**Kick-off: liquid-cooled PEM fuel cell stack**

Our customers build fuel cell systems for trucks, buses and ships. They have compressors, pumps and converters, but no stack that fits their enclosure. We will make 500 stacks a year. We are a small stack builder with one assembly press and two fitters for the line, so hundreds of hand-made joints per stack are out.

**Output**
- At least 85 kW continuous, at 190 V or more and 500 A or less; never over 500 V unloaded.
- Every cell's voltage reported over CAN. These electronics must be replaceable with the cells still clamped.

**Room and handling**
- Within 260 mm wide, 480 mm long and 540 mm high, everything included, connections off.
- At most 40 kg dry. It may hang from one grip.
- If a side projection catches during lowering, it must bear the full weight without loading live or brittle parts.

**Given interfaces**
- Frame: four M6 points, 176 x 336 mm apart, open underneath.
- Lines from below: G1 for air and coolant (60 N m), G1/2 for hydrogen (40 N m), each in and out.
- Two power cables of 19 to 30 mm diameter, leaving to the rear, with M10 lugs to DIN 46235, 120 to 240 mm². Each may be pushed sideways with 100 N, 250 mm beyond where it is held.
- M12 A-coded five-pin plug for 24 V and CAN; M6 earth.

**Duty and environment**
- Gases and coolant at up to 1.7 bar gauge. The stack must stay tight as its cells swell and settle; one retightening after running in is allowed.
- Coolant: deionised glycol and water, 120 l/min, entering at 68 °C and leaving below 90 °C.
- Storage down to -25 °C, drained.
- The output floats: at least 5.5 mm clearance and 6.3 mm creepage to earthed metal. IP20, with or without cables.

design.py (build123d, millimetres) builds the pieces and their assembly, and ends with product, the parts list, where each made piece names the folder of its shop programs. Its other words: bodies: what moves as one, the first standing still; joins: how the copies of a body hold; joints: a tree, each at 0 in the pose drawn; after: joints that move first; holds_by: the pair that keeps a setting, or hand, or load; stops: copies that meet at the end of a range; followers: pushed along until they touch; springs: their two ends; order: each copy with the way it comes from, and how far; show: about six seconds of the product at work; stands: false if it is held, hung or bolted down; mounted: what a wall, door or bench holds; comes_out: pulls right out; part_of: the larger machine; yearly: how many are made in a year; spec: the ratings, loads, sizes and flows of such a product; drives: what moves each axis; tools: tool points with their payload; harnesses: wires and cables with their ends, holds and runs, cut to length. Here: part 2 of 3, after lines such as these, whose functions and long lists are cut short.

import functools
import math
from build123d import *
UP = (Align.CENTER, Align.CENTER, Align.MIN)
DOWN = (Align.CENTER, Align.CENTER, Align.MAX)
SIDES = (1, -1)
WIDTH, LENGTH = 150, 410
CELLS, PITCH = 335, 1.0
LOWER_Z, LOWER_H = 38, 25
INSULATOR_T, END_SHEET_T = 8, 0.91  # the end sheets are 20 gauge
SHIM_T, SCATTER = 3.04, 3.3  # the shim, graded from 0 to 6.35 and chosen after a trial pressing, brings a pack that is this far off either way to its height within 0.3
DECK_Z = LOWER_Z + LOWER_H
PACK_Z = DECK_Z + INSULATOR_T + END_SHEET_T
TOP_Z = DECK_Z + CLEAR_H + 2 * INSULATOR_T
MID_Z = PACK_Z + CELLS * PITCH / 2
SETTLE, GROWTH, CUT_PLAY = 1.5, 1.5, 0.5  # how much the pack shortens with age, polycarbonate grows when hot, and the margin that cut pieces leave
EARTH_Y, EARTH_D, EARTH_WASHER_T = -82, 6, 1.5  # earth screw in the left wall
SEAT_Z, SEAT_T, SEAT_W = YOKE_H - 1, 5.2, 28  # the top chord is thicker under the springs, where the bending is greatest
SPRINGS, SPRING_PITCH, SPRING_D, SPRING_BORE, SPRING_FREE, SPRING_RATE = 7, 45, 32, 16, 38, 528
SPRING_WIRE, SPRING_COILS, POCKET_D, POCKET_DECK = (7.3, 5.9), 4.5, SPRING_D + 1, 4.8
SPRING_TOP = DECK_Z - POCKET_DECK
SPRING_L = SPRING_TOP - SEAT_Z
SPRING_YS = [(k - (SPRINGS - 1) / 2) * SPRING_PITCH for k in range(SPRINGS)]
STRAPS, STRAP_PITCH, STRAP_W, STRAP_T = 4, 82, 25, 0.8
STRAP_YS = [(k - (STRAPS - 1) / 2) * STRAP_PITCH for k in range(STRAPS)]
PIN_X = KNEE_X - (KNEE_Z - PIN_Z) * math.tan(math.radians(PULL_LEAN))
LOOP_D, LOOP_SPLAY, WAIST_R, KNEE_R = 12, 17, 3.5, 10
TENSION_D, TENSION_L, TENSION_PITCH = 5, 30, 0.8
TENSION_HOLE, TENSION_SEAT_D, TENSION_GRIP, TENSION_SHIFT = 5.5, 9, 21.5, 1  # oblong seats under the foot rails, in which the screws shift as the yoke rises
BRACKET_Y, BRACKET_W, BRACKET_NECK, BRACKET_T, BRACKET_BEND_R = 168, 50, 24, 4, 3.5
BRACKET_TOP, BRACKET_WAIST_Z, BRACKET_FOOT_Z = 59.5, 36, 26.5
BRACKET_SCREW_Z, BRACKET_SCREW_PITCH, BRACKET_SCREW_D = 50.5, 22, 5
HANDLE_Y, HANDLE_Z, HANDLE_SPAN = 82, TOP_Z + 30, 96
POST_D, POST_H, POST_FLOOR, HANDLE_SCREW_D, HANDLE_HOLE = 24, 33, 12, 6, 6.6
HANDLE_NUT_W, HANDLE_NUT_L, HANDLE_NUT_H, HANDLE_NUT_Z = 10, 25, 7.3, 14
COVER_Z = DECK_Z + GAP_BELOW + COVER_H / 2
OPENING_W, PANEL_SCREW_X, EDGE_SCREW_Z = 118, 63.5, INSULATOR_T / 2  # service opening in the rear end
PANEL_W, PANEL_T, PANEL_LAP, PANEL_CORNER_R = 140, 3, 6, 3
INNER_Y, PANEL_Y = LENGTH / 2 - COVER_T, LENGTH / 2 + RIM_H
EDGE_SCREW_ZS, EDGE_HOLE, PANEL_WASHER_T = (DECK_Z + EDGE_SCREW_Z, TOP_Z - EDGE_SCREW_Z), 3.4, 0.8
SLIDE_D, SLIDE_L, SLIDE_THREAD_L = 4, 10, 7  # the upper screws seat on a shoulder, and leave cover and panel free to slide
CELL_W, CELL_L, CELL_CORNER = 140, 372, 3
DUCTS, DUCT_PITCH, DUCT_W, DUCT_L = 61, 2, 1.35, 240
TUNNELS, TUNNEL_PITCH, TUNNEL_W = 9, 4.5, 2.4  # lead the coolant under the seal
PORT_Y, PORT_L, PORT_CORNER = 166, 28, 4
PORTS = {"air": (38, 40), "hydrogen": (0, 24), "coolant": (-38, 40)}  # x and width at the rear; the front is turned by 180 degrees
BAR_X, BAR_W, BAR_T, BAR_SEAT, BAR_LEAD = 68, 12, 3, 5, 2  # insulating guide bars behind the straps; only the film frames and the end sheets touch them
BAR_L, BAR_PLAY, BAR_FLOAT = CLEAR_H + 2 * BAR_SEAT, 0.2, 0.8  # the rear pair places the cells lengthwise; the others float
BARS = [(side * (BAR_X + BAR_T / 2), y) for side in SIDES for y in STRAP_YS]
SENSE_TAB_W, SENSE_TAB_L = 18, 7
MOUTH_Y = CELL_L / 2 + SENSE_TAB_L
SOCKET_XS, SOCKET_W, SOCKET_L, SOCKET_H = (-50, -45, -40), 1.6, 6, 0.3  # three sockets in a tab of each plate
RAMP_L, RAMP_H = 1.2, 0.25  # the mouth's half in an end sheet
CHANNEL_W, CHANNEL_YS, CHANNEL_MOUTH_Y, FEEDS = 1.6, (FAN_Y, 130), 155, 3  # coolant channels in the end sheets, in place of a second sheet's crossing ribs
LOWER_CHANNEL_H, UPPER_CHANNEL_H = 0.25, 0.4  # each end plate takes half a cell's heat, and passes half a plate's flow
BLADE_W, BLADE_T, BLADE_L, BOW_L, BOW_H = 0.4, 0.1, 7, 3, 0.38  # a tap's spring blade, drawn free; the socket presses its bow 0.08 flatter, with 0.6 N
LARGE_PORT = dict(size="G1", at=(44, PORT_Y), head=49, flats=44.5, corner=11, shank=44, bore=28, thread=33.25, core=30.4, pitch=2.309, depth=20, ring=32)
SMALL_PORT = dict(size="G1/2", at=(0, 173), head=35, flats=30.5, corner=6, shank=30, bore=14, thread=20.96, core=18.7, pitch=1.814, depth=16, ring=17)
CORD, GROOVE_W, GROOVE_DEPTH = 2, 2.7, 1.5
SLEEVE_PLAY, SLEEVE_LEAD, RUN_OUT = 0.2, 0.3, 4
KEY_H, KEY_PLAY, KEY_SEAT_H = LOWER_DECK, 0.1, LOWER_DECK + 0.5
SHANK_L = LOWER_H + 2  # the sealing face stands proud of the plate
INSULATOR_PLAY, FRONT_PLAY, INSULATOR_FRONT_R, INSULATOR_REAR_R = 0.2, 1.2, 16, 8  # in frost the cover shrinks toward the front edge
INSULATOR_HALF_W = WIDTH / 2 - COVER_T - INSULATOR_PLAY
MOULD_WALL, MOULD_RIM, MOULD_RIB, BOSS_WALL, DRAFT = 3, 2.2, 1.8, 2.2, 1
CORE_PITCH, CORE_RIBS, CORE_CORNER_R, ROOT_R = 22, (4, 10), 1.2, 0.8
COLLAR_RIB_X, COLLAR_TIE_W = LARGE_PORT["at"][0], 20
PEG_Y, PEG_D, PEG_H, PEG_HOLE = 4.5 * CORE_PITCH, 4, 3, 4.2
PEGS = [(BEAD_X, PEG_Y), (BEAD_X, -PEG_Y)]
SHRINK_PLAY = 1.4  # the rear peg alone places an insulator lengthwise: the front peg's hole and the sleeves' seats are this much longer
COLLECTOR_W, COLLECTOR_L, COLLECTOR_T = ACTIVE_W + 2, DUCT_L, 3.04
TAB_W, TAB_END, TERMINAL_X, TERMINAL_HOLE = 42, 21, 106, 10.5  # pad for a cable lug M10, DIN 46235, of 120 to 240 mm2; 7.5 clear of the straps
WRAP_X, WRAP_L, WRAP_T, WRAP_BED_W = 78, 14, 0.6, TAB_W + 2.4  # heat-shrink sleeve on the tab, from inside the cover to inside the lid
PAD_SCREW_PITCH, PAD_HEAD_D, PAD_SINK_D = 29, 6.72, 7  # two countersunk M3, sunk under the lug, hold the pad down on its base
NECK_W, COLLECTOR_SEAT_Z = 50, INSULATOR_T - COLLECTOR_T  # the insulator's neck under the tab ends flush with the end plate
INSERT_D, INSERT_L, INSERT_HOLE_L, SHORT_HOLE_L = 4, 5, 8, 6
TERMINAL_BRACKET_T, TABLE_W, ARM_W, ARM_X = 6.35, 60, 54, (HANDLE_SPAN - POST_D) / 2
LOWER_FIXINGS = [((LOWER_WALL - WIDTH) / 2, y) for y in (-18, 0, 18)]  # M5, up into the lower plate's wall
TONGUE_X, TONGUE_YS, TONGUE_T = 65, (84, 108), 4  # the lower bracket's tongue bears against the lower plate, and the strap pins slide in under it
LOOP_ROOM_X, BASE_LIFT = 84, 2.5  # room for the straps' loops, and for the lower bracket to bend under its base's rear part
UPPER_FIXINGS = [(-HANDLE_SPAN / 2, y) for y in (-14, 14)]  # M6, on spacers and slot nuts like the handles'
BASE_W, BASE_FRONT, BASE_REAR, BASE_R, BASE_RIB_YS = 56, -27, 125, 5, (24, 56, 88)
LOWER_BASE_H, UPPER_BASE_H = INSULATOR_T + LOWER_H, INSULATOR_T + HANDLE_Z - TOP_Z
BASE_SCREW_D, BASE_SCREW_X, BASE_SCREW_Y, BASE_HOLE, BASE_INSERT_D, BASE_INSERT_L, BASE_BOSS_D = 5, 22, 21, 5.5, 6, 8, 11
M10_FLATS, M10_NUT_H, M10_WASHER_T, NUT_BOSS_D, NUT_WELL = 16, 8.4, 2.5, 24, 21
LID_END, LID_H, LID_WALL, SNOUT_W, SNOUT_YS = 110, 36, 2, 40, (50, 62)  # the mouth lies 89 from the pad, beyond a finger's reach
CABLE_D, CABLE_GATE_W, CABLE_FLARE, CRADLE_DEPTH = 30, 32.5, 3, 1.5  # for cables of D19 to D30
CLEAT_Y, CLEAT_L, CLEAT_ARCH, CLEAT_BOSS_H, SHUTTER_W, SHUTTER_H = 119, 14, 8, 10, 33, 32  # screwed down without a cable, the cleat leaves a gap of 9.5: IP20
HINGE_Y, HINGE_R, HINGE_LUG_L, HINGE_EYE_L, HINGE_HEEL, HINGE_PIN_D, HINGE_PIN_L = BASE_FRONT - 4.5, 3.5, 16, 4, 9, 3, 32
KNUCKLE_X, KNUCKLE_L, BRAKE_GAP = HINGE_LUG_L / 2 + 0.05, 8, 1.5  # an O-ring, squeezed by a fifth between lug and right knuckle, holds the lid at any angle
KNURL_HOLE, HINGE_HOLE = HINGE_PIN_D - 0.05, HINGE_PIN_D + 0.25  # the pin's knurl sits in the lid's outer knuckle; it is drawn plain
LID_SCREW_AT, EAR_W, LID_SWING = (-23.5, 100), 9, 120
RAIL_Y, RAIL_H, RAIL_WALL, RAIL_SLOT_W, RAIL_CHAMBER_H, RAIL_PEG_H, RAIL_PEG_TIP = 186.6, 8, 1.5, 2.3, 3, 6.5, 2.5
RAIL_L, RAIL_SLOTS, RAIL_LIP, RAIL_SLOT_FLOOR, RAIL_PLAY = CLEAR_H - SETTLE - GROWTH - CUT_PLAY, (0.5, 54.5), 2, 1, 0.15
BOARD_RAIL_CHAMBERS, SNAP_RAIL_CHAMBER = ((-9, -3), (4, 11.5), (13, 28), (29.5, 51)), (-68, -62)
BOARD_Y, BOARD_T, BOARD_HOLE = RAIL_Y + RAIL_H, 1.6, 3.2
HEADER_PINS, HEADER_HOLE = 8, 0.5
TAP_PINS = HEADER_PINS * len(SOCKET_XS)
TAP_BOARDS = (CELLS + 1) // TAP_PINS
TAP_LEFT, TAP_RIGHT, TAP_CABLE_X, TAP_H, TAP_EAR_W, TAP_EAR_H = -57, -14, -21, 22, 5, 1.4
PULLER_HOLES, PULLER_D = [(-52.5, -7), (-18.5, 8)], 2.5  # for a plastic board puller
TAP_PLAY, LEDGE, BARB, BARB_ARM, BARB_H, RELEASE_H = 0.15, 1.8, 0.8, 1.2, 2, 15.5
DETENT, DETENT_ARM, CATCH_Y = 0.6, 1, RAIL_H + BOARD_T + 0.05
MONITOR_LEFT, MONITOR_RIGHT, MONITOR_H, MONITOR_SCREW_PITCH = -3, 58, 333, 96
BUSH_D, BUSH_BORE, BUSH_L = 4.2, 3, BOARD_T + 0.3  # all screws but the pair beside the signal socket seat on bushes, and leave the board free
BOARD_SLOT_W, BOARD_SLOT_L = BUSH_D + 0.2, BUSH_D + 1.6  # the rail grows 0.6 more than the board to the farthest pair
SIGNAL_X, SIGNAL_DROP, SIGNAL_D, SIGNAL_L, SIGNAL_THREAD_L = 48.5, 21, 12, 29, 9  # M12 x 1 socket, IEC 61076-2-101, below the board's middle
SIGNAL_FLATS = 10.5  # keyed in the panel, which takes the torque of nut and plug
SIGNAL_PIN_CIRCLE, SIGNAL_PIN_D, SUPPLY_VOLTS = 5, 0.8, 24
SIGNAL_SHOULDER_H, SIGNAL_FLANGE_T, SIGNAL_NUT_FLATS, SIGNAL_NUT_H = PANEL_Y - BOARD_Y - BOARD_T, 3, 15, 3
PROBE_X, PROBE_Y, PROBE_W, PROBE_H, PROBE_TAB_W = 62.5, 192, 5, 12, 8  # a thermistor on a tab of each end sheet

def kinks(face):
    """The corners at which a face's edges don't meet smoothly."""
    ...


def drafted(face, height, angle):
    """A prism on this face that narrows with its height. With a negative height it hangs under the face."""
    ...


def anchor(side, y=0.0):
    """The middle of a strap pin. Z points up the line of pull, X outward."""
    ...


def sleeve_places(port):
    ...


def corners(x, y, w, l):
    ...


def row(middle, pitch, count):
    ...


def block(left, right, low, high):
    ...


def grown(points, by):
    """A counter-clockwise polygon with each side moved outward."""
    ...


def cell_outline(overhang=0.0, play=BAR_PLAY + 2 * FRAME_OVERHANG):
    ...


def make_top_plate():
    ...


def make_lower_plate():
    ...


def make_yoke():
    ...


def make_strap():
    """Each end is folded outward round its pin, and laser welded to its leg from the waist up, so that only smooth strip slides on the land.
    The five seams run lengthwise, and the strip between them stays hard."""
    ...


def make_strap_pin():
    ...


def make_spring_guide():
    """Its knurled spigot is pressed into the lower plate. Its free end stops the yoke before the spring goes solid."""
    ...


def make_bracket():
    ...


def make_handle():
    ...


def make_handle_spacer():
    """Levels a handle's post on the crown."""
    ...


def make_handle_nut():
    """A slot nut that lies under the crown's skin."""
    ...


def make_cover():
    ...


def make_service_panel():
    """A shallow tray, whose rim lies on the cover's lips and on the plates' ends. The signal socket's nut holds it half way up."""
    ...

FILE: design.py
def end_blank(ports):
    with BuildSketch(mode=Mode.PRIVATE) as blank:
        add(cell_outline(play=CUT_PLAY))
        with Locations((PROBE_X, CELL_L / 2)):
            RectangleRounded(PROBE_TAB_W, 2 * (PROBE_Y - CELL_L / 2) + PROBE_TAB_W, 1)
        for port in ports:
            with Locations(*sleeve_places(port)):
                Circle(port["bore"] / 2, mode=Mode.SUBTRACT)
    return blank.sketch


def coolant_channels():
    """Centre lines at the rear end: feeds from the port under three of the tunnels, and headers across the field, the first under the gallery."""
    ducts = row(0, DUCT_PITCH, DUCTS)
    feeds = [((x, CHANNEL_MOUTH_Y), (x, CHANNEL_YS[0])) for x in row(PORTS["coolant"][0], 2 * TUNNEL_PITCH, FEEDS)]
    return feeds + [((ducts[0], y), (ducts[-1], y)) for y in CHANNEL_YS]


def end_sheet(ports, socket_x, way, channel_h):
    """A groove in the face toward the pack, which looks this way along z, is one half of the outermost tap's socket."""
    floor = Plane((socket_x, MOUTH_Y, (END_SHEET_T + way * (END_SHEET_T - SOCKET_H)) / 2))
    ramp = Vector(0, RAMP_L, -way * RAMP_H)
    with BuildPart() as sheet:
        extrude(end_blank(ports), amount=END_SHEET_T)
        with BuildSketch(floor):
            SlotOverall(2 * SOCKET_L, SOCKET_W, rotation=90)
        extrude(amount=way * SOCKET_H, mode=Mode.SUBTRACT)
        with BuildSketch(floor):
            SlotOverall(2 * RAMP_L, SOCKET_W, rotation=90)
        extrude(amount=ramp.length, dir=ramp, mode=Mode.SUBTRACT)
        with BuildSketch(Plane.XY.offset(END_SHEET_T * (way > 0))), PolarLocations(0, 2):
            for start, end in coolant_channels():
                SlotCenterPoint((Vector(start) + Vector(end)) / 2, end, CHANNEL_W)
        extrude(amount=-way * channel_h, mode=Mode.SUBTRACT)
    return sheet.part


def make_lower_end_sheet():
    return end_sheet((LARGE_PORT, SMALL_PORT), SOCKET_XS[0], 1, LOWER_CHANNEL_H)


def make_upper_end_sheet():
    """Blind: it closes the six manifolds."""
    return end_sheet((), SOCKET_XS[-1], -1, UPPER_CHANNEL_H)


def make_shim_plate():
    """Lies between the upper end sheet and its collector, and takes up the scatter of the pack's height."""
    with BuildPart() as plate:
        extrude(cell_outline(play=CUT_PLAY), amount=SHIM_T)
    return plate.part


def make_guide_bar():
    """Its tip is bevelled toward the cells and on both edges, for the notches that run onto it as the press closes."""
    with BuildPart() as bar:
        Box(BAR_T, BAR_W, BAR_L, align=UP)
        chamfer(bar.edges().group_by(Axis.Z)[-1].sort_by(Axis.X)[:-1], BAR_LEAD)
    return bar.part


# ---------------------------------------------------------------- collectors, insulators, ports


def collector_outline(play=0.0):
    with BuildSketch(mode=Mode.PRIVATE) as outline:
        Rectangle(COLLECTOR_W, COLLECTOR_L)
        Rectangle(TERMINAL_X + TAB_END, TAB_W, align=(Align.MAX, Align.CENTER))
        fillet(outline.vertices(), 3)
        if play:
            offset(amount=play)
    return outline.sketch


def make_collector():
    with BuildPart() as collector:
        extrude(collector_outline(), amount=COLLECTOR_T)
        with Locations((-TERMINAL_X, 0, COLLECTOR_T)):
            Hole(TERMINAL_HOLE / 2)
            with GridLocations(0, PAD_SCREW_PITCH, 1, 2):
                CounterSinkHole(EDGE_HOLE / 2, PAD_SINK_D / 2, counter_sink_angle=90)
    return collector.part


def make_tab_sleeve():
    with BuildPart() as sleeve:
        with BuildSketch(Plane.YZ):
            RectangleRounded(TAB_W + 2 * WRAP_T, COLLECTOR_T + 2 * WRAP_T, WRAP_T)
            Rectangle(TAB_W, COLLECTOR_T, mode=Mode.SUBTRACT)
        extrude(amount=WRAP_L / 2, both=True)
    return sleeve.part


def rail_chambers(spans, grow=0.0):
    """Closed chambers of the two rails. The insulators' pegs enter them."""
    with BuildSketch(mode=Mode.PRIVATE) as chambers:
        for left, right in spans:
            with Locations(((left + right) / 2, RAIL_WALL + RAIL_CHAMBER_H / 2)):
                RectangleRounded(right - left + 2 * grow, RAIL_CHAMBER_H + 2 * grow, 1.2)
    return chambers.sketch


def sleeve_seat(port, grow=0.0):
    """Round, so that a sleeve passes no torque to the insulator."""
    with BuildSketch(mode=Mode.PRIVATE) as seat:
        SlotCenterToCenter(SHRINK_PLAY, port["head"] + 2 * (INSULATOR_PLAY + 0.1 + grow), rotation=90)
    return seat.sketch


def insulator_plate(grow=0.0):
    with BuildSketch(mode=Mode.PRIVATE) as plate:
        with Locations((0, FRONT_PLAY / 2)):
            Rectangle(2 * (INSULATOR_HALF_W + grow), 2 * (INNER_Y + grow) - FRONT_PLAY)
        fillet(plate.vertices().group_by(Axis.Y)[0], INSULATOR_FRONT_R + grow)
        fillet(plate.vertices().group_by(Axis.Y)[-1], INSULATOR_REAR_R + grow)
    return plate.sketch


def pocket(mouth, depth):
    """A moulded pocket, with draft and round corners."""
    room = drafted(mouth, depth, DRAFT)
    upright = room.edges().filter_by(lambda edge: abs((edge @ 1 - edge @ 0).Z) > abs(depth) / 2)
    if kinks(mouth):
        room = room.fillet(CORE_CORNER_R, [upright.sort_by_distance(kink)[0] for kink in kinks(mouth)])
    return room.chamfer(ROOT_R, None, room.edges().group_by(Axis.Z)[-1 if depth > 0 else 0])  # a bevel for the root's radius


def tab_seat():
    """The recess for a collector, and the deeper bed for its tab's sleeve, under z = 0."""
    recess = pocket(collector_outline(ROOT_R + 0.1).face(), -COLLECTOR_T)
    with BuildPart(mode=Mode.PRIVATE) as seat:
        add(recess)
        with BuildSketch(), Locations((-WRAP_X, 0)):
            RectangleRounded(WRAP_L + 2, WRAP_BED_W, ROOT_R)
        extrude(amount=-COLLECTOR_T - WRAP_T - 0.1, taper=DRAFT)
    return seat.part


def insulator_pockets(ports):
    """What is cored out of the back, between ribs and bosses. Each pocket ends one wall under what lies above it."""
    frame = 2 * (ROOT_R + MOULD_RIB)
    bay_left, bay_right = (COLLECTOR_W + frame) / 2, INSULATOR_HALF_W - MOULD_RIM
    bays = [(side * (bay_left + bay_right) / 2, y) for side in SIDES for y in STRAP_YS]
    with BuildSketch(mode=Mode.PRIVATE) as ribs:
        with GridLocations(CORE_PITCH, 0, CORE_RIBS[0], 1):
            Rectangle(MOULD_RIB, COLLECTOR_L)
        with GridLocations(0, CORE_PITCH, 1, CORE_RIBS[1]):
            Rectangle(2 * INSULATOR_HALF_W, MOULD_RIB)
    with BuildSketch(mode=Mode.PRIVATE) as under_face:
        add(insulator_plate(-MOULD_RIM))
        add(ribs.sketch, mode=Mode.SUBTRACT)
        Rectangle(COLLECTOR_W + frame, COLLECTOR_L + frame, mode=Mode.SUBTRACT)
        Rectangle(WIDTH / 2, NECK_W, align=(Align.MAX, Align.CENTER), mode=Mode.SUBTRACT)
        with Locations(*bays):
            Rectangle(bay_right - bay_left + 2 * MOULD_RIM, BAR_W + 2 * MOULD_RIM, mode=Mode.SUBTRACT)
        with GridLocations(COLLAR_RIB_X, 0, 3, 1) if ports else GridLocations(COLLAR_RIB_X / 2, 0, 5, 1):
            Rectangle(MOULD_RIB, LENGTH, mode=Mode.SUBTRACT)
        if ports:
            with GridLocations(WIDTH, 2 * PORT_Y, 2, 2):
                Rectangle(COLLAR_RIB_X, COLLAR_TIE_W, mode=Mode.SUBTRACT)
        else:
            with GridLocations(0, 2 * PORT_Y, 1, 2), GridLocations(0, CORE_PITCH, 1, 3):
                Rectangle(WIDTH, MOULD_RIB, mode=Mode.SUBTRACT)
        with Locations((0, INNER_Y)), GridLocations(2 * PANEL_SCREW_X, 0, 2, 1):
            Rectangle(INSERT_D + 2 * BOSS_WALL, 2 * (INSERT_HOLE_L + BOSS_WALL), mode=Mode.SUBTRACT)
        for port in ports:
            collar = sleeve_seat(port, MOULD_RIB)
            with Locations(*sleeve_places(port)):
                add(collar, mode=Mode.SUBTRACT)
    with BuildSketch(mode=Mode.PRIVATE) as under_collector:
        add(collector_outline())
        Rectangle(WIDTH / 2, NECK_W - 2 * MOULD_RIM, align=(Align.MAX, Align.CENTER))
        Rectangle(CELL_W, LENGTH, mode=Mode.INTERSECT)
        add(ribs.sketch, mode=Mode.SUBTRACT)
    tops = ((under_face, INSULATOR_T), (under_collector, COLLECTOR_SEAT_Z))
    return [pocket(mouth, top - MOULD_WALL) for fields, top in tops for mouth in fields.sketch.faces()]


def insulator(ports, chambers):
    """Ribbed back on z = 0, collector recess on top, and a neck through the cover to the left."""
    wall, seat_z, pockets, recess = MOULD_WALL, COLLECTOR_SEAT_Z, insulator_pockets(ports), tab_seat()
    with BuildPart(mode=Mode.PRIVATE) as plate:
        with BuildSketch(mode=Mode.PRIVATE) as plan:
            add(insulator_plate())
            Rectangle(WIDTH / 2, NECK_W, align=(Align.MAX, Align.CENTER))
        add(drafted(plan.face().fillet_2d(ROOT_R, kinks(plan.face())), INSULATOR_T, DRAFT / 2))
        add(Pos(0, 0, INSULATOR_T) * recess, mode=Mode.SUBTRACT)
        with BuildSketch(Plane.XY.offset(INSULATOR_T)):  # each guide bar's seat has a well for the glue
            with Locations(*BARS):
                Rectangle(BAR_T + 2 * BAR_PLAY, BAR_W + 2 * BAR_PLAY)
            with GridLocations(2 * BAR_X, STRAP_PITCH, 2, STRAPS):
                Rectangle(2 * BAR_T, BAR_W - 2 * MOULD_RIB)
        extrude(amount=-BAR_SEAT, taper=DRAFT, mode=Mode.SUBTRACT)
        if not ports:  # the bars' upper ends slide in slots right through, and stop 3 short of the top plate
            for flare, depth, taper in ((0, INSULATOR_T, DRAFT / 2), (ROOT_R, BAR_LEAD, 30)):
                with BuildSketch(Plane.XY.offset(INSULATOR_T)), Locations(*BARS):
                    Rectangle(BAR_T + 2 * (BAR_PLAY + flare), BAR_W + 2 * (BAR_PLAY + flare) + BAR_FLOAT)
                extrude(amount=-depth, taper=taper, mode=Mode.SUBTRACT)
        for port in ports:
            seat = drafted(Pos(0, 0, INSULATOR_T) * sleeve_seat(port).face(), -INSULATOR_T, DRAFT)
            with Locations(*sleeve_places(port)):
                add(seat, mode=Mode.SUBTRACT)
        extrude(Pos(0, RAIL_Y, INSULATOR_T) * rail_chambers((SNAP_RAIL_CHAMBER, *chambers), -RAIL_PLAY), amount=RAIL_PEG_H, taper=DRAFT / 2)
        extrude(plate.faces().group_by(Axis.Z)[-1], amount=RAIL_PEG_TIP, taper=15)
        with BuildSketch(Plane.XY.offset(INSULATOR_T)), Locations((SOCKET_XS[1], BOARD_Y + BOARD_T / 2)):  # clears the outermost tap board's ear
            SlotOverall(SENSE_TAB_W, 2 * BOARD_T)
        extrude(amount=-CUT_PLAY, taper=3 * DRAFT, mode=Mode.SUBTRACT)
        with Locations(Plane.XZ.offset(-INNER_Y)), Locations((0, EDGE_SCREW_Z)), GridLocations(2 * PANEL_SCREW_X, 0, 2, 1):
            Cylinder(INSERT_D / 2, INSERT_HOLE_L, align=UP, mode=Mode.SUBTRACT)
        add(pockets, mode=Mode.SUBTRACT)
        with Locations((0, 0, seat_z - wall)), Locations(*PEGS):  # each peg stands on a crossing of two ribs
            Cone(PEG_D / 2 - 0.05, PEG_D / 2 + 0.05, seat_z - wall + PEG_H, align=DOWN)
    return plate.part


def make_lower_insulator():
    return insulator((LARGE_PORT, SMALL_PORT), BOARD_RAIL_CHAMBERS[2:3])


def make_upper_insulator():
    return mirror(insulator((), BOARD_RAIL_CHAMBERS[::3]), about=Plane.XY)


def port_sleeve(port):
    """The head lies on the deck and presses its O-ring on the end sheet. The flats under it are keyed in the deck."""
    with BuildPart() as sleeve:
        Cylinder(port["head"] / 2, INSULATOR_T, align=UP)
        with BuildSketch():
            Circle(port["head"] / 2)
            Rectangle(port["flats"] - KEY_PLAY, port["flats"] - KEY_PLAY, mode=Mode.INTERSECT)
        extrude(amount=-KEY_H)
        Cylinder((port["shank"] - SLEEVE_PLAY) / 2, SHANK_L, align=DOWN)
        with Locations(Location((0, 0, -SHANK_L), (180, 0, 0))):
            CounterBoreHole(port["bore"] / 2, port["core"] / 2, port["depth"] + RUN_OUT)
            Hole(port["thread"] / 2, port["depth"])
        chamfer(sleeve.edges().group_by(Axis.Z)[0].sort_by(SortBy.RADIUS)[-1], SLEEVE_LEAD)
        with BuildSketch(Plane.XY.offset(INSULATOR_T)):
            Circle((port["ring"] + CORD + GROOVE_W) / 2)
            Circle((port["ring"] + CORD - GROOVE_W) / 2, mode=Mode.SUBTRACT)
        extrude(amount=-GROOVE_DEPTH, mode=Mode.SUBTRACT)
    return sleeve.part


def make_port_sleeve():
    return port_sleeve(LARGE_PORT)


def make_hydrogen_sleeve():
    return port_sleeve(SMALL_PORT)


# ---------------------------------------------------------------- terminals


def terminal_bracket_outline(shape, fixings, hole):
    """An arm between two straps, and a table that stands out beyond the base, so that a knock meets metal."""
    with BuildSketch(mode=Mode.PRIVATE) as outline:
        Polygon(*shape, align=None)
        fillet(outline.vertices(), 1.4)
        with Locations(*fixings):
            Circle(hole / 2, mode=Mode.SUBTRACT)
        with Locations((-TERMINAL_X, 0)), GridLocations(2 * BASE_SCREW_X, 2 * BASE_SCREW_Y, 2, 2):
            Circle(BASE_HOLE / 2, mode=Mode.SUBTRACT)
    return outline.sketch


def make_lower_terminal_bracket():
    """Its table reaches under the whole base, and has a tongue under the lower plate. It is cut back where the straps' loops come down past it."""
    left, right, front, back = -TERMINAL_X - TABLE_W / 2, BASE_W / 2 - TERMINAL_X, HINGE_Y - HINGE_HEEL - 2, BASE_REAR + 2
    arm, (start, stop) = ARM_W / 2, TONGUE_YS
    shape = [(-ARM_X, -arm), (-ARM_X, arm), (-LOOP_ROOM_X, arm), (-LOOP_ROOM_X, STRAP_PITCH - arm), (right, STRAP_PITCH - arm), (right, start),
             (-TONGUE_X, start), (-TONGUE_X, stop), (-LOOP_ROOM_X, stop), (-LOOP_ROOM_X, back), (left, back), (left, front),
             (-LOOP_ROOM_X, front), (-LOOP_ROOM_X, -arm)]
    with BuildPart() as bracket:
        extrude(terminal_bracket_outline(shape, LOWER_FIXINGS, BASE_HOLE), amount=TERMINAL_BRACKET_T)
        with Locations((-PIN_X, (start + stop) / 2, 0)):  # the way of the strap pins
            Box(LOOP_D + 1, STRAP_PITCH, TERMINAL_BRACKET_T - TONGUE_T, align=UP, mode=Mode.SUBTRACT)
    return bracket.part


def make_upper_terminal_bracket():
    left, right = -TERMINAL_X - TABLE_W / 2, BASE_W / 2 - TERMINAL_X
    half = [(-ARM_X, ARM_W / 2), (right, ARM_W / 2), (right, TABLE_W / 2), (left, TABLE_W / 2)]
    shape = [*half, *[(x, -y) for x, y in half[::-1]]]
    with BuildPart() as bracket:
        extrude(terminal_bracket_outline(shape, UPPER_FIXINGS, HANDLE_HOLE), amount=TERMINAL_BRACKET_T)
    return bracket.part


def base_pockets(height):
    """The back of a base is cored between its skirt, three cross ribs and the screws' bosses."""
    with BuildSketch(mode=Mode.PRIVATE) as fields:
        Polygon(*grown(block(-BASE_W / 2, BASE_W / 2, BASE_FRONT, BASE_REAR), -MOULD_RIM), align=None)
        with Locations(*[(0, y) for y in BASE_RIB_YS]):
            Rectangle(BASE_W, MOULD_RIB, mode=Mode.SUBTRACT)
        with Locations(*[(side * BASE_W / 2, y) for side in SIDES for y in (-BASE_SCREW_Y, BASE_SCREW_Y, CLEAT_Y)]):
            SlotCenterToCenter(BASE_W - 2 * BASE_SCREW_X, BASE_BOSS_D, mode=Mode.SUBTRACT)
        Polygon(*block(MOULD_RIM - HINGE_LUG_L / 2, HINGE_LUG_L / 2 - MOULD_RIM, HINGE_Y - HINGE_HEEL + MOULD_RIM, BASE_FRONT), align=None)
    return [pocket(mouth, height - MOULD_WALL - (COLLECTOR_T if abs(mouth.center().Y) < BASE_SCREW_Y else 1)) for mouth in fields.sketch.faces()]


def terminal_base(height, side):
    """Its back stands on the bracket at z = 0, and the tab comes in from this side. The deep skirt carries the cleat and the cable."""
    wall, seat_z, pockets, recess = MOULD_WALL, height - COLLECTOR_T, base_pockets(height), tab_seat()
    insert_hole = BASE_INSERT_D / 2 + 0.05, BASE_INSERT_D / 2 - 0.04
    with BuildPart() as base:
        with BuildSketch(mode=Mode.PRIVATE) as plan:
            with Locations((0, BASE_FRONT)):
                RectangleRounded(BASE_W, BASE_REAR - BASE_FRONT, BASE_R, align=(Align.CENTER, Align.MIN))
            with Locations((0, HINGE_Y)):  # the hinge lug, whose heel stops the open lid
                Rectangle(HINGE_LUG_L, 2 * HINGE_HEEL)
        add(drafted(Pos(0, 0, height) * plan.face().fillet_2d(ROOT_R, kinks(plan.face())), -height, -DRAFT / 2))
        add(pockets, mode=Mode.SUBTRACT)
        add(Rot(0, 0, 90 - 90 * side) * Pos(TERMINAL_X, 0, height) * recess, mode=Mode.SUBTRACT)
        with BuildSketch(Plane.XY.offset(height)):  # the recess widens to a tray inside the lid's rim
            RectangleRounded(BASE_W - 2 * MOULD_RIM, -2 * (BASE_FRONT + MOULD_RIM), BASE_R - MOULD_RIM)
        extrude(amount=-COLLECTOR_T, taper=DRAFT, mode=Mode.SUBTRACT)
        with Locations(rear(0, 0, height + CABLE_D / 2 - CRADLE_DEPTH)):  # cradle for the lug's barrel and the cable
            Cylinder(CABLE_D / 2, BASE_REAR + 1, align=UP, mode=Mode.SUBTRACT)
        with Locations((0, 0, seat_z)):  # closed boss round the terminal's nut and the bolt's tip
            Cone(NUT_BOSS_D / 2 - 0.3, NUT_BOSS_D / 2, M10_NUT_H + wall, align=DOWN)
            Cone(TERMINAL_HOLE / 2 + wall, TERMINAL_HOLE / 2 + wall + 0.5, NUT_WELL + wall, align=DOWN)
            Cone(TERMINAL_HOLE / 2, TERMINAL_HOLE / 2 + 0.3, NUT_WELL, align=DOWN, mode=Mode.SUBTRACT)
        with Locations(*[(0, y, seat_z) for y in row(0, PAD_SCREW_PITCH, 2)], (*LID_SCREW_AT, height)):  # and round the M3 inserts
            Cone(INSERT_D / 2 + BOSS_WALL - 0.2, INSERT_D / 2 + BOSS_WALL, SHORT_HOLE_L + wall, align=DOWN)
            Cylinder(INSERT_D / 2, SHORT_HOLE_L, align=DOWN, mode=Mode.SUBTRACT)
        with BuildSketch(Plane.XY.offset(seat_z)):
            RegularPolygon(M10_FLATS / 2 + 0.15, 6, major_radius=False)
        extrude(amount=-M10_NUT_H, taper=DRAFT / 2, mode=Mode.SUBTRACT)
        with GridLocations(2 * BASE_SCREW_X, 2 * BASE_SCREW_Y, 2, 2):
            Cone(*insert_hole, BASE_INSERT_L + 1, align=UP, mode=Mode.SUBTRACT)
            Cone(BASE_HOLE / 2 + 0.2, BASE_HOLE / 2 - 0.1, seat_z - wall - WRAP_T, align=UP, mode=Mode.SUBTRACT)
        with Locations((0, CLEAT_Y, height)), GridLocations(2 * BASE_SCREW_X, 0, 2, 1):
            Cone(*insert_hole[::-1], BASE_INSERT_L + 1, align=DOWN, mode=Mode.SUBTRACT)
            Cone(BASE_HOLE / 2 - 0.1, BASE_HOLE / 2 + 0.25, height, align=DOWN, mode=Mode.SUBTRACT)
        with Locations((0, HINGE_Y, height)):
            with GridLocations(HINGE_LUG_L - 0.1 - HINGE_EYE_L, 0, 2, 1):
                Cylinder(HINGE_R, HINGE_EYE_L, rotation=(0, 90, 0))
            Cylinder(HINGE_HOLE / 2, BASE_W, rotation=(0, 90, 0), mode=Mode.SUBTRACT)
            Cylinder(HINGE_PIN_D / 2 + 0.5, HINGE_LUG_L - 0.1 - 2 * HINGE_EYE_L, rotation=(0, 90, 0), mode=Mode.SUBTRACT)
    return base.part


def make_lower_terminal_base():
    """Its rear part stands clear of the bracket, which bends there if the stack catches on it."""
    with BuildPart() as base:
        add(terminal_base(LOWER_BASE_H, 1))
        with Locations((0, TABLE_W / 2 + BASE_REAR, 0)):
            Box(2 * BASE_W, 2 * BASE_REAR, BASE_LIFT, align=UP, mode=Mode.SUBTRACT)
    return base.part


def make_upper_terminal_base():
    return terminal_base(UPPER_BASE_H, -1)


def lid_plan(inset=0.0):
    """Wide over the lug's palm, and narrow over its barrel."""
    half = [(BASE_W / 2, BASE_FRONT), (BASE_W / 2, SNOUT_YS[0]), (SNOUT_W / 2, SNOUT_YS[1]), (SNOUT_W / 2, LID_END)]
    with BuildSketch(mode=Mode.PRIVATE) as plan:
        Polygon(*half, *[(-x, y) for x, y in half[::-1]], align=None)
        fillet(plan.vertices(), BASE_R)
        if inset:
            offset(amount=-inset)
    return plan.face()


def lid_openings():
    """An arch for the cable at the rear, and a shallow notch for the tab's sleeve on each side, so that one lid serves both poles."""
    with BuildPart(mode=Mode.PRIVATE) as openings:
        with BuildSketch(Plane.XZ.offset(-LID_END)) as arch:
            Trapezoid(CABLE_GATE_W, CABLE_D, 90 - CABLE_FLARE, align=(Align.CENTER, Align.MIN))
            fillet(arch.vertices().group_by(Axis.Y)[-1], CABLE_D / 2)
        with BuildSketch(*[Plane.YZ.offset(side * BASE_W / 2) for side in SIDES]):
            Rectangle(WRAP_BED_W, WRAP_T + 0.1, align=(Align.CENTER, Align.MIN))
        extrude(amount=2 * LID_WALL, both=True)
    return openings.part


def make_terminal_lid():
    outside, inside, openings = drafted(lid_plan(), LID_H, DRAFT), drafted(lid_plan(LID_WALL), LID_H - LID_WALL, DRAFT), lid_openings()
    with BuildPart() as lid:
        add(outside)
        fillet(lid.edges().group_by(Axis.Z)[-1], LID_WALL + 0.8)
        with BuildSketch(), Locations(LID_SCREW_AT):
            with Locations((EAR_W / 2, 0)):
                SlotOverall(2 * EAR_W, EAR_W)
            Circle(EDGE_HOLE / 2, mode=Mode.SUBTRACT)
        extrude(amount=LID_WALL)
        with BuildSketch(Plane.YZ.offset(-KNUCKLE_X - KNUCKLE_L), Plane.YZ.offset(KNUCKLE_X + BRAKE_GAP)):
            with Locations((HINGE_Y, 0)):
                Circle(HINGE_R)
                Rectangle(BASE_FRONT - HINGE_Y + 1, HINGE_R, align=(Align.MIN, Align.MIN))
        extrude(amount=KNUCKLE_L)
        with Locations((0, HINGE_Y)):
            Cylinder(KNURL_HOLE / 2, BASE_W, rotation=(0, 90, 0), mode=Mode.SUBTRACT)
        add(inside, mode=Mode.SUBTRACT)
        fillet(lid.faces().filter_by(Plane.XY).sort_by(Axis.Z)[-2].edges(), 0.8)
        add(openings, mode=Mode.SUBTRACT)
    return lid.part


def cleat_arch(grow=0.0):
    """What lies under the cleat's arch."""
    with BuildPart(mode=Mode.PRIVATE) as arch:
        with Locations((0, 0, CLEAT_ARCH - CABLE_D / 2)):
            Cylinder(CABLE_D / 2 + grow, 2 * CLEAT_L, rotation=(90, 0, 0))
        split(bisect_by=Plane.XY)
    return arch.part


def make_cable_cleat():
    """Two screws draw its arch down on the cable's jacket. Its web stands as a shutter before the lid's mouth."""
    outside, inside = cleat_arch(MOULD_WALL), cleat_arch()
    with BuildPart() as cleat:
        add(outside)
        Box(2 * BASE_W, 2 * CLEAT_L, MOULD_WALL, align=UP)
        with BuildSketch():
            RectangleRounded(BASE_W, CLEAT_L, BASE_R)
        extrude(amount=SHUTTER_H, taper=DRAFT, mode=Mode.INTERSECT)
        with BuildSketch():
            RectangleRounded(SHUTTER_W, MOULD_WALL + 0.5, CORE_CORNER_R)
        extrude(amount=SHUTTER_H, taper=DRAFT)
        with BuildSketch():
            Rectangle(2 * BASE_SCREW_X, MOULD_WALL + 0.5)
        extrude(amount=CLEAT_BOSS_H, taper=DRAFT)
        with GridLocations(2 * BASE_SCREW_X, 0, 2, 1):
            Cone(BASE_BOSS_D / 2, BASE_BOSS_D / 2 - 0.2, CLEAT_BOSS_H, align=UP)
            Cone(BASE_HOLE / 2 + 0.2, BASE_HOLE / 2, CLEAT_BOSS_H, align=UP, mode=Mode.SUBTRACT)
        add(inside, mode=Mode.SUBTRACT)
    return cleat.part


# ---------------------------------------------------------------- cell voltage monitor


def board_rail_section():
    """The monitor board's screws cut into the slots at any height; the tap boards slide on the ledge, under a detent on a springy wall."""
    wall_x = TAP_RIGHT + TAP_PLAY
    back_x, top_y = wall_x + DETENT_ARM, CATCH_Y + DETENT + BARB_H
    with BuildSketch(mode=Mode.PRIVATE) as section:
        Polygon(*block(wall_x, RAIL_SLOTS[-1], 0, RAIL_WALL), align=None)
        Polygon((wall_x, 0), (back_x, 0), (back_x, CATCH_Y), (back_x + DETENT, top_y), (wall_x + DETENT, top_y), (TAP_RIGHT - DETENT, CATCH_Y + DETENT),
                (wall_x, CATCH_Y - TAP_PLAY), align=None)
        Polygon(*block(TAP_RIGHT - LEDGE, wall_x, RAIL_H - BARB_ARM, RAIL_H), align=None)
        add(rail_chambers(BOARD_RAIL_CHAMBERS, RAIL_WALL))
        for x in RAIL_SLOTS:
            Polygon(*block(x - RAIL_SLOT_W / 2 - RAIL_LIP, x + RAIL_SLOT_W / 2 + RAIL_LIP, 0, RAIL_H), align=None)
            Polygon(*block(x - RAIL_SLOT_W / 2, x + RAIL_SLOT_W / 2, RAIL_SLOT_FLOOR, RAIL_H), align=None, mode=Mode.SUBTRACT)
        add(rail_chambers(BOARD_RAIL_CHAMBERS), mode=Mode.SUBTRACT)
    return section.sketch


def make_board_rail():
    with BuildPart() as rail:
        extrude(board_rail_section(), amount=RAIL_L)
    return rail.part


def snap_rail_section():
    """A barb on a springy wall keeps the tap boards plugged in, and lets them follow their cells up and down. A finger on the lip above it frees them."""
    wall_x = TAP_LEFT - TAP_PLAY
    back_x = wall_x - BARB_ARM
    with BuildSketch(mode=Mode.PRIVATE) as section:
        Polygon(*block(SNAP_RAIL_CHAMBER[0], wall_x, 0, RAIL_WALL), align=None)
        Polygon((back_x, 0), (wall_x, 0), (wall_x, CATCH_Y), (TAP_LEFT + BARB, CATCH_Y), (TAP_LEFT + BARB, CATCH_Y + 0.3),
                (wall_x, CATCH_Y + BARB_H), (wall_x - BARB, RELEASE_H), (back_x - BARB, RELEASE_H), (back_x, CATCH_Y + BARB_H), align=None)
        Polygon(*block(wall_x, TAP_LEFT + LEDGE, RAIL_H - BARB_ARM, RAIL_H), align=None)
        add(rail_chambers([SNAP_RAIL_CHAMBER], RAIL_WALL))
        add(rail_chambers([SNAP_RAIL_CHAMBER]), mode=Mode.SUBTRACT)
    return section.sketch


def make_snap_rail():
    with BuildPart() as rail:
        extrude(snap_rail_section(), amount=RAIL_L)
    return rail.part


# On both boards, y points down the stack
HEADER_PLACES = [(x, (1 - k) * HEADER_PINS * PITCH) for k, x in enumerate(SOCKET_XS)]
MONITOR_SCREWS = [(x, y) for x in RAIL_SLOTS for y in row(0, MONITOR_SCREW_PITCH, 4)]
MONITOR_HOLES = [(x, y) for x, y in MONITOR_SCREWS if abs(y - SIGNAL_DROP) < MONITOR_SCREW_PITCH / 2]
MONITOR_SLOTS = [place for place in MONITOR_SCREWS if place not in MONITOR_HOLES]
SIGNAL_PINS = [(SIGNAL_PIN_CIRCLE / 2 * math.cos(math.radians(a)), SIGNAL_PIN_CIRCLE / 2 * math.sin(math.radians(a))) for a in (45, 135, 225, 315)] + [(0, 0)]


def tap_outline():
    """The ears pass those of the neighbouring boards."""
    with BuildSketch(mode=Mode.PRIVATE) as outline:
        Polygon(*block(TAP_LEFT, TAP_RIGHT, -TAP_H / 2, TAP_H / 2), align=None)
        with Locations((SOCKET_XS[0], TAP_H / 2), (SOCKET_XS[-1], -TAP_H / 2)):
            Rectangle(TAP_EAR_W, 2 * TAP_EAR_H)
        fillet(outline.vertices(), 0.6)
    return outline.sketch


def make_tap_board():
    """Touches 24 plates with three staggered pin headers, and leads each through a fusible resistor to a flat cable."""
    with BuildPart() as board:
        with BuildSketch():
            add(tap_outline())
            with Locations(*HEADER_PLACES), GridLocations(0, PITCH, 1, HEADER_PINS):
                Circle(HEADER_HOLE / 2, mode=Mode.SUBTRACT)
            with Locations(*PULLER_HOLES):
                Circle(PULLER_D / 2, mode=Mode.SUBTRACT)
        extrude(amount=BOARD_T)
    return board.part


def monitor_outline():
    with BuildSketch(mode=Mode.PRIVATE) as outline:
        with Locations(((MONITOR_LEFT + MONITOR_RIGHT) / 2, 0)):
            RectangleRounded(MONITOR_RIGHT - MONITOR_LEFT, MONITOR_H, 1)
    return outline.sketch


def make_monitor_board():
    """Fourteen floating front ends, one for each tap board, and a controller that reports over CAN."""
    with BuildPart() as board:
        with BuildSketch():
            add(monitor_outline())
            with Locations(*MONITOR_HOLES):
                Circle(BOARD_HOLE / 2, mode=Mode.SUBTRACT)
            with Locations(*MONITOR_SLOTS):
                SlotOverall(BOARD_SLOT_L, BOARD_SLOT_W, rotation=90, mode=Mode.SUBTRACT)
            with Locations((SIGNAL_X, SIGNAL_DROP)), Locations(*SIGNAL_PINS):
                Circle(SIGNAL_PIN_D / 2 + 0.1, mode=Mode.SUBTRACT)
        extrude(amount=BOARD_T)
    return board.part


def make_board_bush():
    with BuildPart() as bush:
        Cylinder(BUSH_D / 2, BUSH_L, align=UP)
        Hole(BUSH_BORE / 2)
    return bush.part


def make_end_cell_probe():
    with BuildPart() as probe:
        Box(PROBE_W, PROBE_W, PROBE_H, align=UP)
        fillet(probe.edges().filter_by(Axis.Z), 0.5)
    return probe.part


def make_pin_header():
    """Each blade is pointed, bends at its thin neck to find its own socket, and grips there with its bow."""
    crests = [((BOW_H - BLADE_T) / 2 * (-1) ** k, BOW_L * (1.25 - k / 2) - BLADE_L) for k in range(3)]
    spine = [(0, BOARD_T + 0.6), (0, 1.5 * BOW_L - BLADE_L), *crests]
    with BuildPart() as header:
        with BuildSketch(Plane.YZ), GridLocations(PITCH, 0, HEADER_PINS, 1):
            Polygon(*[(y - BLADE_T / 2, z) for y, z in spine], (0, -BLADE_L), *[(y + BLADE_T / 2, z) for y, z in spine[::-1]], align=None)
        extrude(amount=BLADE_W / 2, both=True)
        Box(1.2, HEADER_PINS * PITCH, 1, align=DOWN)
    return header.part


def make_signal_socket():
    with BuildPart() as socket:
        Cylinder(SIGNAL_D / 2, SIGNAL_L, align=UP)
        Box(SIGNAL_FLATS, SIGNAL_D, SIGNAL_L, align=UP, mode=Mode.INTERSECT)
        Cylinder(SIGNAL_D / 2, SIGNAL_SHOULDER_H, align=UP)
        with Locations((0, 0, SIGNAL_SHOULDER_H)):
            Cylinder(14 / 2, SIGNAL_FLANGE_T, align=DOWN)
        with Locations((0, 0, SIGNAL_L - SIGNAL_THREAD_L)):
            Cylinder(8.4 / 2, SIGNAL_THREAD_L, align=UP, mode=Mode.SUBTRACT)
            with Locations((0, 8.4 / 2)):  # the key of the A coding
                Cylinder(1.5 / 2, SIGNAL_THREAD_L, align=UP)
            with Locations(*SIGNAL_PINS):
                Cylinder(1 / 2, 6, align=UP)
        with Locations(*SIGNAL_PINS):
            Cylinder(SIGNAL_PIN_D / 2, BOARD_T + 1, align=DOWN)
    return socket.part


# ---------------------------------------------------------------- standard parts


def make_cap_screw(d, length, head_d, key):
    with BuildPart() as screw:
        Cylinder(head_d / 2, d, align=UP)
        chamfer(screw.edges().sort_by(Axis.Z)[-1], d / 10)
        Cylinder(d / 2, length, align=DOWN)
        with BuildSketch(Plane.XY.offset(d)):
            RegularPolygon(key / 2, 6, major_radius=False)
        extrude(amount=-0.55 * d, mode=Mode.SUBTRACT)
    return screw.part


def make_slide_screw():
    with BuildPart() as screw:
        add(make_cap_screw(3, SLIDE_L + SLIDE_THREAD_L, 7, 2))
        Cylinder(SLIDE_D / 2, SLIDE_L, align=DOWN)
    return screw.part


def make_sunk_screw(d, length, head_d, key):
    with BuildPart() as screw:
        Cone(d / 2, head_d / 2, (head_d - d) / 2, align=DOWN)
        Cylinder(d / 2, length, align=DOWN)
        with BuildSketch():
            RegularPolygon(key / 2, 6, major_radius=False)
        extrude(amount=-0.4 * d, mode=Mode.SUBTRACT)
    return screw.part


def make_dome_screw(d, length, head_d, head_h, key):
    with BuildPart() as screw:
        with BuildSketch(Plane.XZ):
            with BuildLine():
                rim, flat = (head_d / 2, 0.15 * head_h), (0.62 * key, head_h)
                Polyline(flat, (0, head_h), (0, -length), (d / 2, -length), (d / 2, 0), (head_d / 2, 0), rim)
                RadiusArc(flat, rim, 0.5 * head_d)
            make_face()
        revolve(axis=Axis.Z)
        with BuildSketch(Plane.XY.offset(head_h)):
            RegularPolygon(key / 2, 6, major_radius=False)
        extrude(amount=-0.6 * head_h, mode=Mode.SUBTRACT)
    return screw.part


def make_hex_bolt(d, length, flats, head_h):
    with BuildPart() as bolt:
        with BuildSketch():
            RegularPolygon(flats / 2, 6, major_radius=False)
        extrude(amount=head_h)
        Cylinder(d / 2, length, align=DOWN)
    return bolt.part


def make_hex_nut(d, flats, height):
    with BuildPart() as nut:
        with BuildSketch():
            RegularPolygon(flats / 2, 6, major_radius=False)
        extrude(amount=height)
        Hole(d / 2)
    return nut.part

def make_die_spring():
    """Rectangular wire with ground ends, at its fitted length."""
    radius = (SPRING_D + SPRING_BORE) / 4
    with BuildPart() as spring:
        with BuildLine() as coil:
            Helix(SPRING_L / SPRING_COILS, SPRING_L, radius)
        with BuildSketch(Plane.XZ), Locations((radius, 0)):
            RectangleRounded(*SPRING_WIRE, 1.5)
        sweep(path=coil.line, is_frenet=True)
        Box(2 * SPRING_D, 2 * SPRING_D, SPRING_L, align=UP, mode=Mode.INTERSECT)
    return spring.part


def make_ring(outside, bore, height, align=UP):
    """A washer or an insert."""
    with BuildPart() as ring:
        Cylinder(outside / 2, height, align=align)
        Hole(bore / 2)
    return ring.part


def make_o_ring(bore):
    with BuildPart() as ring:
        Torus((bore + CORD) / 2, CORD / 2)
    return ring.part


# ---------------------------------------------------------------- places


def rear(x, y, z):
    """A place whose z axis points out of the rear end, and whose y axis points down."""
    return Location((x, y, z), (-90, 0, 0))


def stacked(piece, z):
    """A copy of the piece in every cell, all sharing one shape."""
    return [Part(piece.wrapped.Moved(Pos(0, 0, PACK_Z + z + k * PITCH).wrapped)) for k in range(CELLS)]


ANCHORS = [anchor(side, y) for side in SIDES for y in STRAP_YS]
POSTS = [Location((side * HANDLE_SPAN / 2, end * HANDLE_Y, 0), (0, 0, 90 - 90 * side)) for end in (-1, 1) for side in SIDES]
BRACKETS = [Location((side * WIDTH / 2, end * BRACKET_Y, 0), (0, 0, 90 - 90 * side)) for side in SIDES for end in (-1, 1)]
CROWN_FIXINGS = [Location((x, y, 0), (0, 0, 180)) for x, y in UPPER_FIXINGS]
COLLECTORS = [Location((0, 0, DECK_Z + INSULATOR_T)), Location((0, 0, TOP_Z - INSULATOR_T), (180, 0, 0))]  # plus, minus
TERMINALS = [Location((-TERMINAL_X, 0, DECK_Z + INSULATOR_T)), Location((-TERMINAL_X, 0, TOP_Z - INSULATOR_T), (0, 180, 0))]
BASES = [place * Pos(0, 0, -height) for place, height in zip(TERMINALS, (LOWER_BASE_H, UPPER_BASE_H))]
BASE_SCREWS = [place * Location((x, y, 0), (180, 0, 0)) for place in BASES for x, y in corners(0, 0, 2 * BASE_SCREW_X, 2 * BASE_SCREW_Y)]
CLEAT_SCREWS = [place * Pos(side * BASE_SCREW_X, CLEAT_Y) for place in TERMINALS for side in SIDES]
PAD_SCREWS = [place * Pos(0, side * PAD_SCREW_PITCH / 2) for place in TERMINALS for side in SIDES]
TAPS = [rear(0, BOARD_Y, PACK_Z + (k * TAP_PINS + (TAP_PINS - 1) / 2) * PITCH) for k in range(TAP_BOARDS)]
MONITOR = rear(0, BOARD_Y, MID_Z)
PROBES = [Location((PROBE_X, PROBE_Y, PACK_Z)), Location((PROBE_X, PROBE_Y, PACK_Z + CELLS * PITCH), (180, 0, 0))]
PANEL_SCREWS = [(side * PANEL_SCREW_X, z) for z in EDGE_SCREW_ZS for side in SIDES]
RING_Z = DECK_Z + INSULATOR_T - GROOVE_DEPTH / 2

if __name__ == "__main__":
    strap, strap_pin = make_strap(), make_strap_pin()
    bracket, spring_guide = make_bracket(), make_spring_guide()
    handle, handle_spacer, handle_nut = make_handle(), make_handle_spacer(), make_handle_nut()
    guide_bar, collector, terminal_lid, terminal_nut = make_guide_bar(), make_collector(), make_terminal_lid(), make_hex_nut(10, M10_FLATS, M10_NUT_H)
    large_sleeve, small_sleeve = make_port_sleeve(), make_hydrogen_sleeve()
    large_ring, small_ring = make_o_ring(LARGE_PORT["ring"]), make_o_ring(SMALL_PORT["ring"])
    tap_board, pin_header, end_cell_probe = make_tap_board(), make_pin_header(), make_end_cell_probe()
    die_spring, insert = make_die_spring(), make_ring(INSERT_D, 3, INSERT_L, DOWN)
    tension_screw, handle_screw = make_cap_screw(TENSION_D, TENSION_L, 8.5, 4), make_cap_screw(HANDLE_SCREW_D, 30, 10, 5)
    bracket_screw, lid_screw = make_dome_screw(5, 12, 9.5, 2.75, 3), make_dome_screw(3, 6, 5.7, 1.65, 2)
    board_screw, panel_screw = make_dome_screw(2.9, 8, 5.5, 2.4, 2), make_dome_screw(3, 16, 5.7, 1.65, 2)
    slide_screw, panel_washer = make_slide_screw(), make_ring(9, 3.2, PANEL_WASHER_T)
    terminal_bolt, terminal_washer = make_hex_bolt(10, 25, M10_FLATS, 6.4), make_ring(23, TERMINAL_HOLE, M10_WASHER_T)
    hinge_pin, friction_ring = Cylinder(HINGE_PIN_D / 2, HINGE_PIN_L, align=UP), make_o_ring(HINGE_PIN_D)
    tab_sleeve, pad_screw = make_tab_sleeve(), make_sunk_screw(3, 8, PAD_HEAD_D, 2)
    base_insert, base_screw = make_ring(BASE_INSERT_D, BASE_SCREW_D, BASE_INSERT_L, DOWN), make_dome_screw(BASE_SCREW_D, 16, 9.5, 2.75, 3)
    cable_cleat, cleat_screw = make_cable_cleat(), make_dome_screw(BASE_SCREW_D, 40, 9.5, 2.75, 3)
    crown_screw, board_bush = make_dome_screw(HANDLE_SCREW_D, 25, 10.5, 3.3, 4), make_board_bush()
    assembly = Compound(children=[
        Location((0, 0, LOWER_Z)) * make_lower_plate(),  # Lower plate-1
        Location((0, 0, TOP_Z)) * make_top_plate(),  # Top plate-1
        Location((0, 0, 0)) * make_yoke(),  # Yoke-1
        *[Location((0, y, SEAT_Z)) * die_spring for y in SPRING_YS],  # Die spring
        *[Location((0, y, SPRING_TOP)) * spring_guide for y in SPRING_YS],  # Spring guide
        *[Location((0, y, 0)) * strap for y in STRAP_YS],  # Strap
        *[place * Rot(90, 0, 0) * strap_pin for place in ANCHORS],  # Strap pin
        *[place * Location((0, 0, -TENSION_GRIP), (180, 0, 0)) * tension_screw for place in ANCHORS],  # Tension screw
        *[place * Pos(0, 0, BRACKET_FOOT_Z) * bracket for place in BRACKETS],  # Bracket
        *[place * Location((BRACKET_T, end * BRACKET_SCREW_PITCH / 2, BRACKET_SCREW_Z), (0, 90, 0)) * bracket_screw for place in BRACKETS for end in SIDES],  # Bracket screw
        Location((-WIDTH / 2, EARTH_Y, BRACKET_SCREW_Z), (0, -90, 0)) * make_ring(14, 6.4, EARTH_WASHER_T),  # Earth washer-1
        Location((-WIDTH / 2 - EARTH_WASHER_T, EARTH_Y, BRACKET_SCREW_Z), (0, -90, 0)) * make_hex_bolt(6, 12, 10, 4),  # Earth bolt-1
        *[Location((0, end * HANDLE_Y, HANDLE_Z)) * handle for end in (-1, 1)],  # Handle
        *[place * Pos(0, 0, HANDLE_Z) * handle_spacer for place in POSTS + CROWN_FIXINGS],  # Handle spacer
        *[place * Pos(0, 0, TOP_Z + HANDLE_NUT_Z) * handle_nut for place in POSTS + CROWN_FIXINGS],  # Handle nut
        *[place * Pos(0, 0, HANDLE_Z + POST_FLOOR) * handle_screw for place in POSTS],  # Handle screw
        Location((0, 0, COVER_Z)) * make_cover(),  # Cover-1
        rear(0, PANEL_Y, COVER_Z) * make_service_panel(),  # Service panel-1
        *[rear(x, INNER_Y, z) * insert for x, z in PANEL_SCREWS],  # Panel insert
        *[rear(x, PANEL_Y + PANEL_T, z) * panel_washer for x, z in PANEL_SCREWS[:2]],  # Panel washer
        *[rear(x, PANEL_Y + PANEL_T + PANEL_WASHER_T, z) * panel_screw for x, z in PANEL_SCREWS[:2]],  # Panel screw
        *[rear(x, INNER_Y + SLIDE_L, z) * slide_screw for x, z in PANEL_SCREWS[2:]],  # Slide screw
        Location((0, 0, DECK_Z)) * make_lower_insulator(),  # Lower insulator-1
        Location((0, 0, TOP_Z)) * make_upper_insulator(),  # Upper insulator-1
        *[Location((x, y, DECK_Z)) * large_sleeve for x, y in sleeve_places(LARGE_PORT)],  # Port sleeve
        *[Location((x, y, DECK_Z)) * small_sleeve for x, y in sleeve_places(SMALL_PORT)],  # Hydrogen sleeve
        *[Location((x, y, RING_Z)) * large_ring for x, y in sleeve_places(LARGE_PORT)],  # Port seal
        *[Location((x, y, RING_Z)) * small_ring for x, y in sleeve_places(SMALL_PORT)],  # Hydrogen seal
        *[place * Pos(0, 0, -COLLECTOR_T) * collector for place in COLLECTORS],  # Collector
        *[place * Pos(-WRAP_X, 0, -COLLECTOR_T / 2) * tab_sleeve for place in COLLECTORS],  # Tab sleeve
        Location((0, 0, LOWER_Z - TERMINAL_BRACKET_T)) * make_lower_terminal_bracket(),  # Lower terminal bracket-1
        Location((0, 0, HANDLE_Z)) * make_upper_terminal_bracket(),  # Upper terminal bracket-1
        *[Location((x, y, LOWER_Z - TERMINAL_BRACKET_T), (180, 0, 0)) * base_screw for x, y in LOWER_FIXINGS],  # Arm screw
        *[place * Pos(0, 0, HANDLE_Z + TERMINAL_BRACKET_T) * crown_screw for place in CROWN_FIXINGS],  # Crown screw
        BASES[0] * make_lower_terminal_base(),  # Lower terminal base-1
        BASES[1] * make_upper_terminal_base(),  # Upper terminal base-1
        *[place * base_insert for place in BASE_SCREWS],  # Base insert
        *[place * Pos(0, 0, TERMINAL_BRACKET_T) * base_screw for place in BASE_SCREWS],  # Base screw
        *[place * Pos(0, 0, -COLLECTOR_T) * insert for place in PAD_SCREWS],  # Pad insert
        *[place * Pos(0, 0, (PAD_HEAD_D - PAD_SINK_D) / 2) * pad_screw for place in PAD_SCREWS],  # Pad screw
        *[place * Pos(0, 0, -COLLECTOR_T - M10_NUT_H) * terminal_nut for place in TERMINALS],  # Terminal nut
        *[place * terminal_washer for place in TERMINALS],  # Terminal washer
        *[place * Pos(0, 0, M10_WASHER_T) * terminal_bolt for place in TERMINALS],  # Terminal bolt
        *[place * terminal_lid for place in TERMINALS],  # Terminal lid
        *[place * Location((KNUCKLE_X + BRAKE_GAP / 2, HINGE_Y, 0), (0, 90, 0)) * friction_ring for place in TERMINALS],  # Friction ring
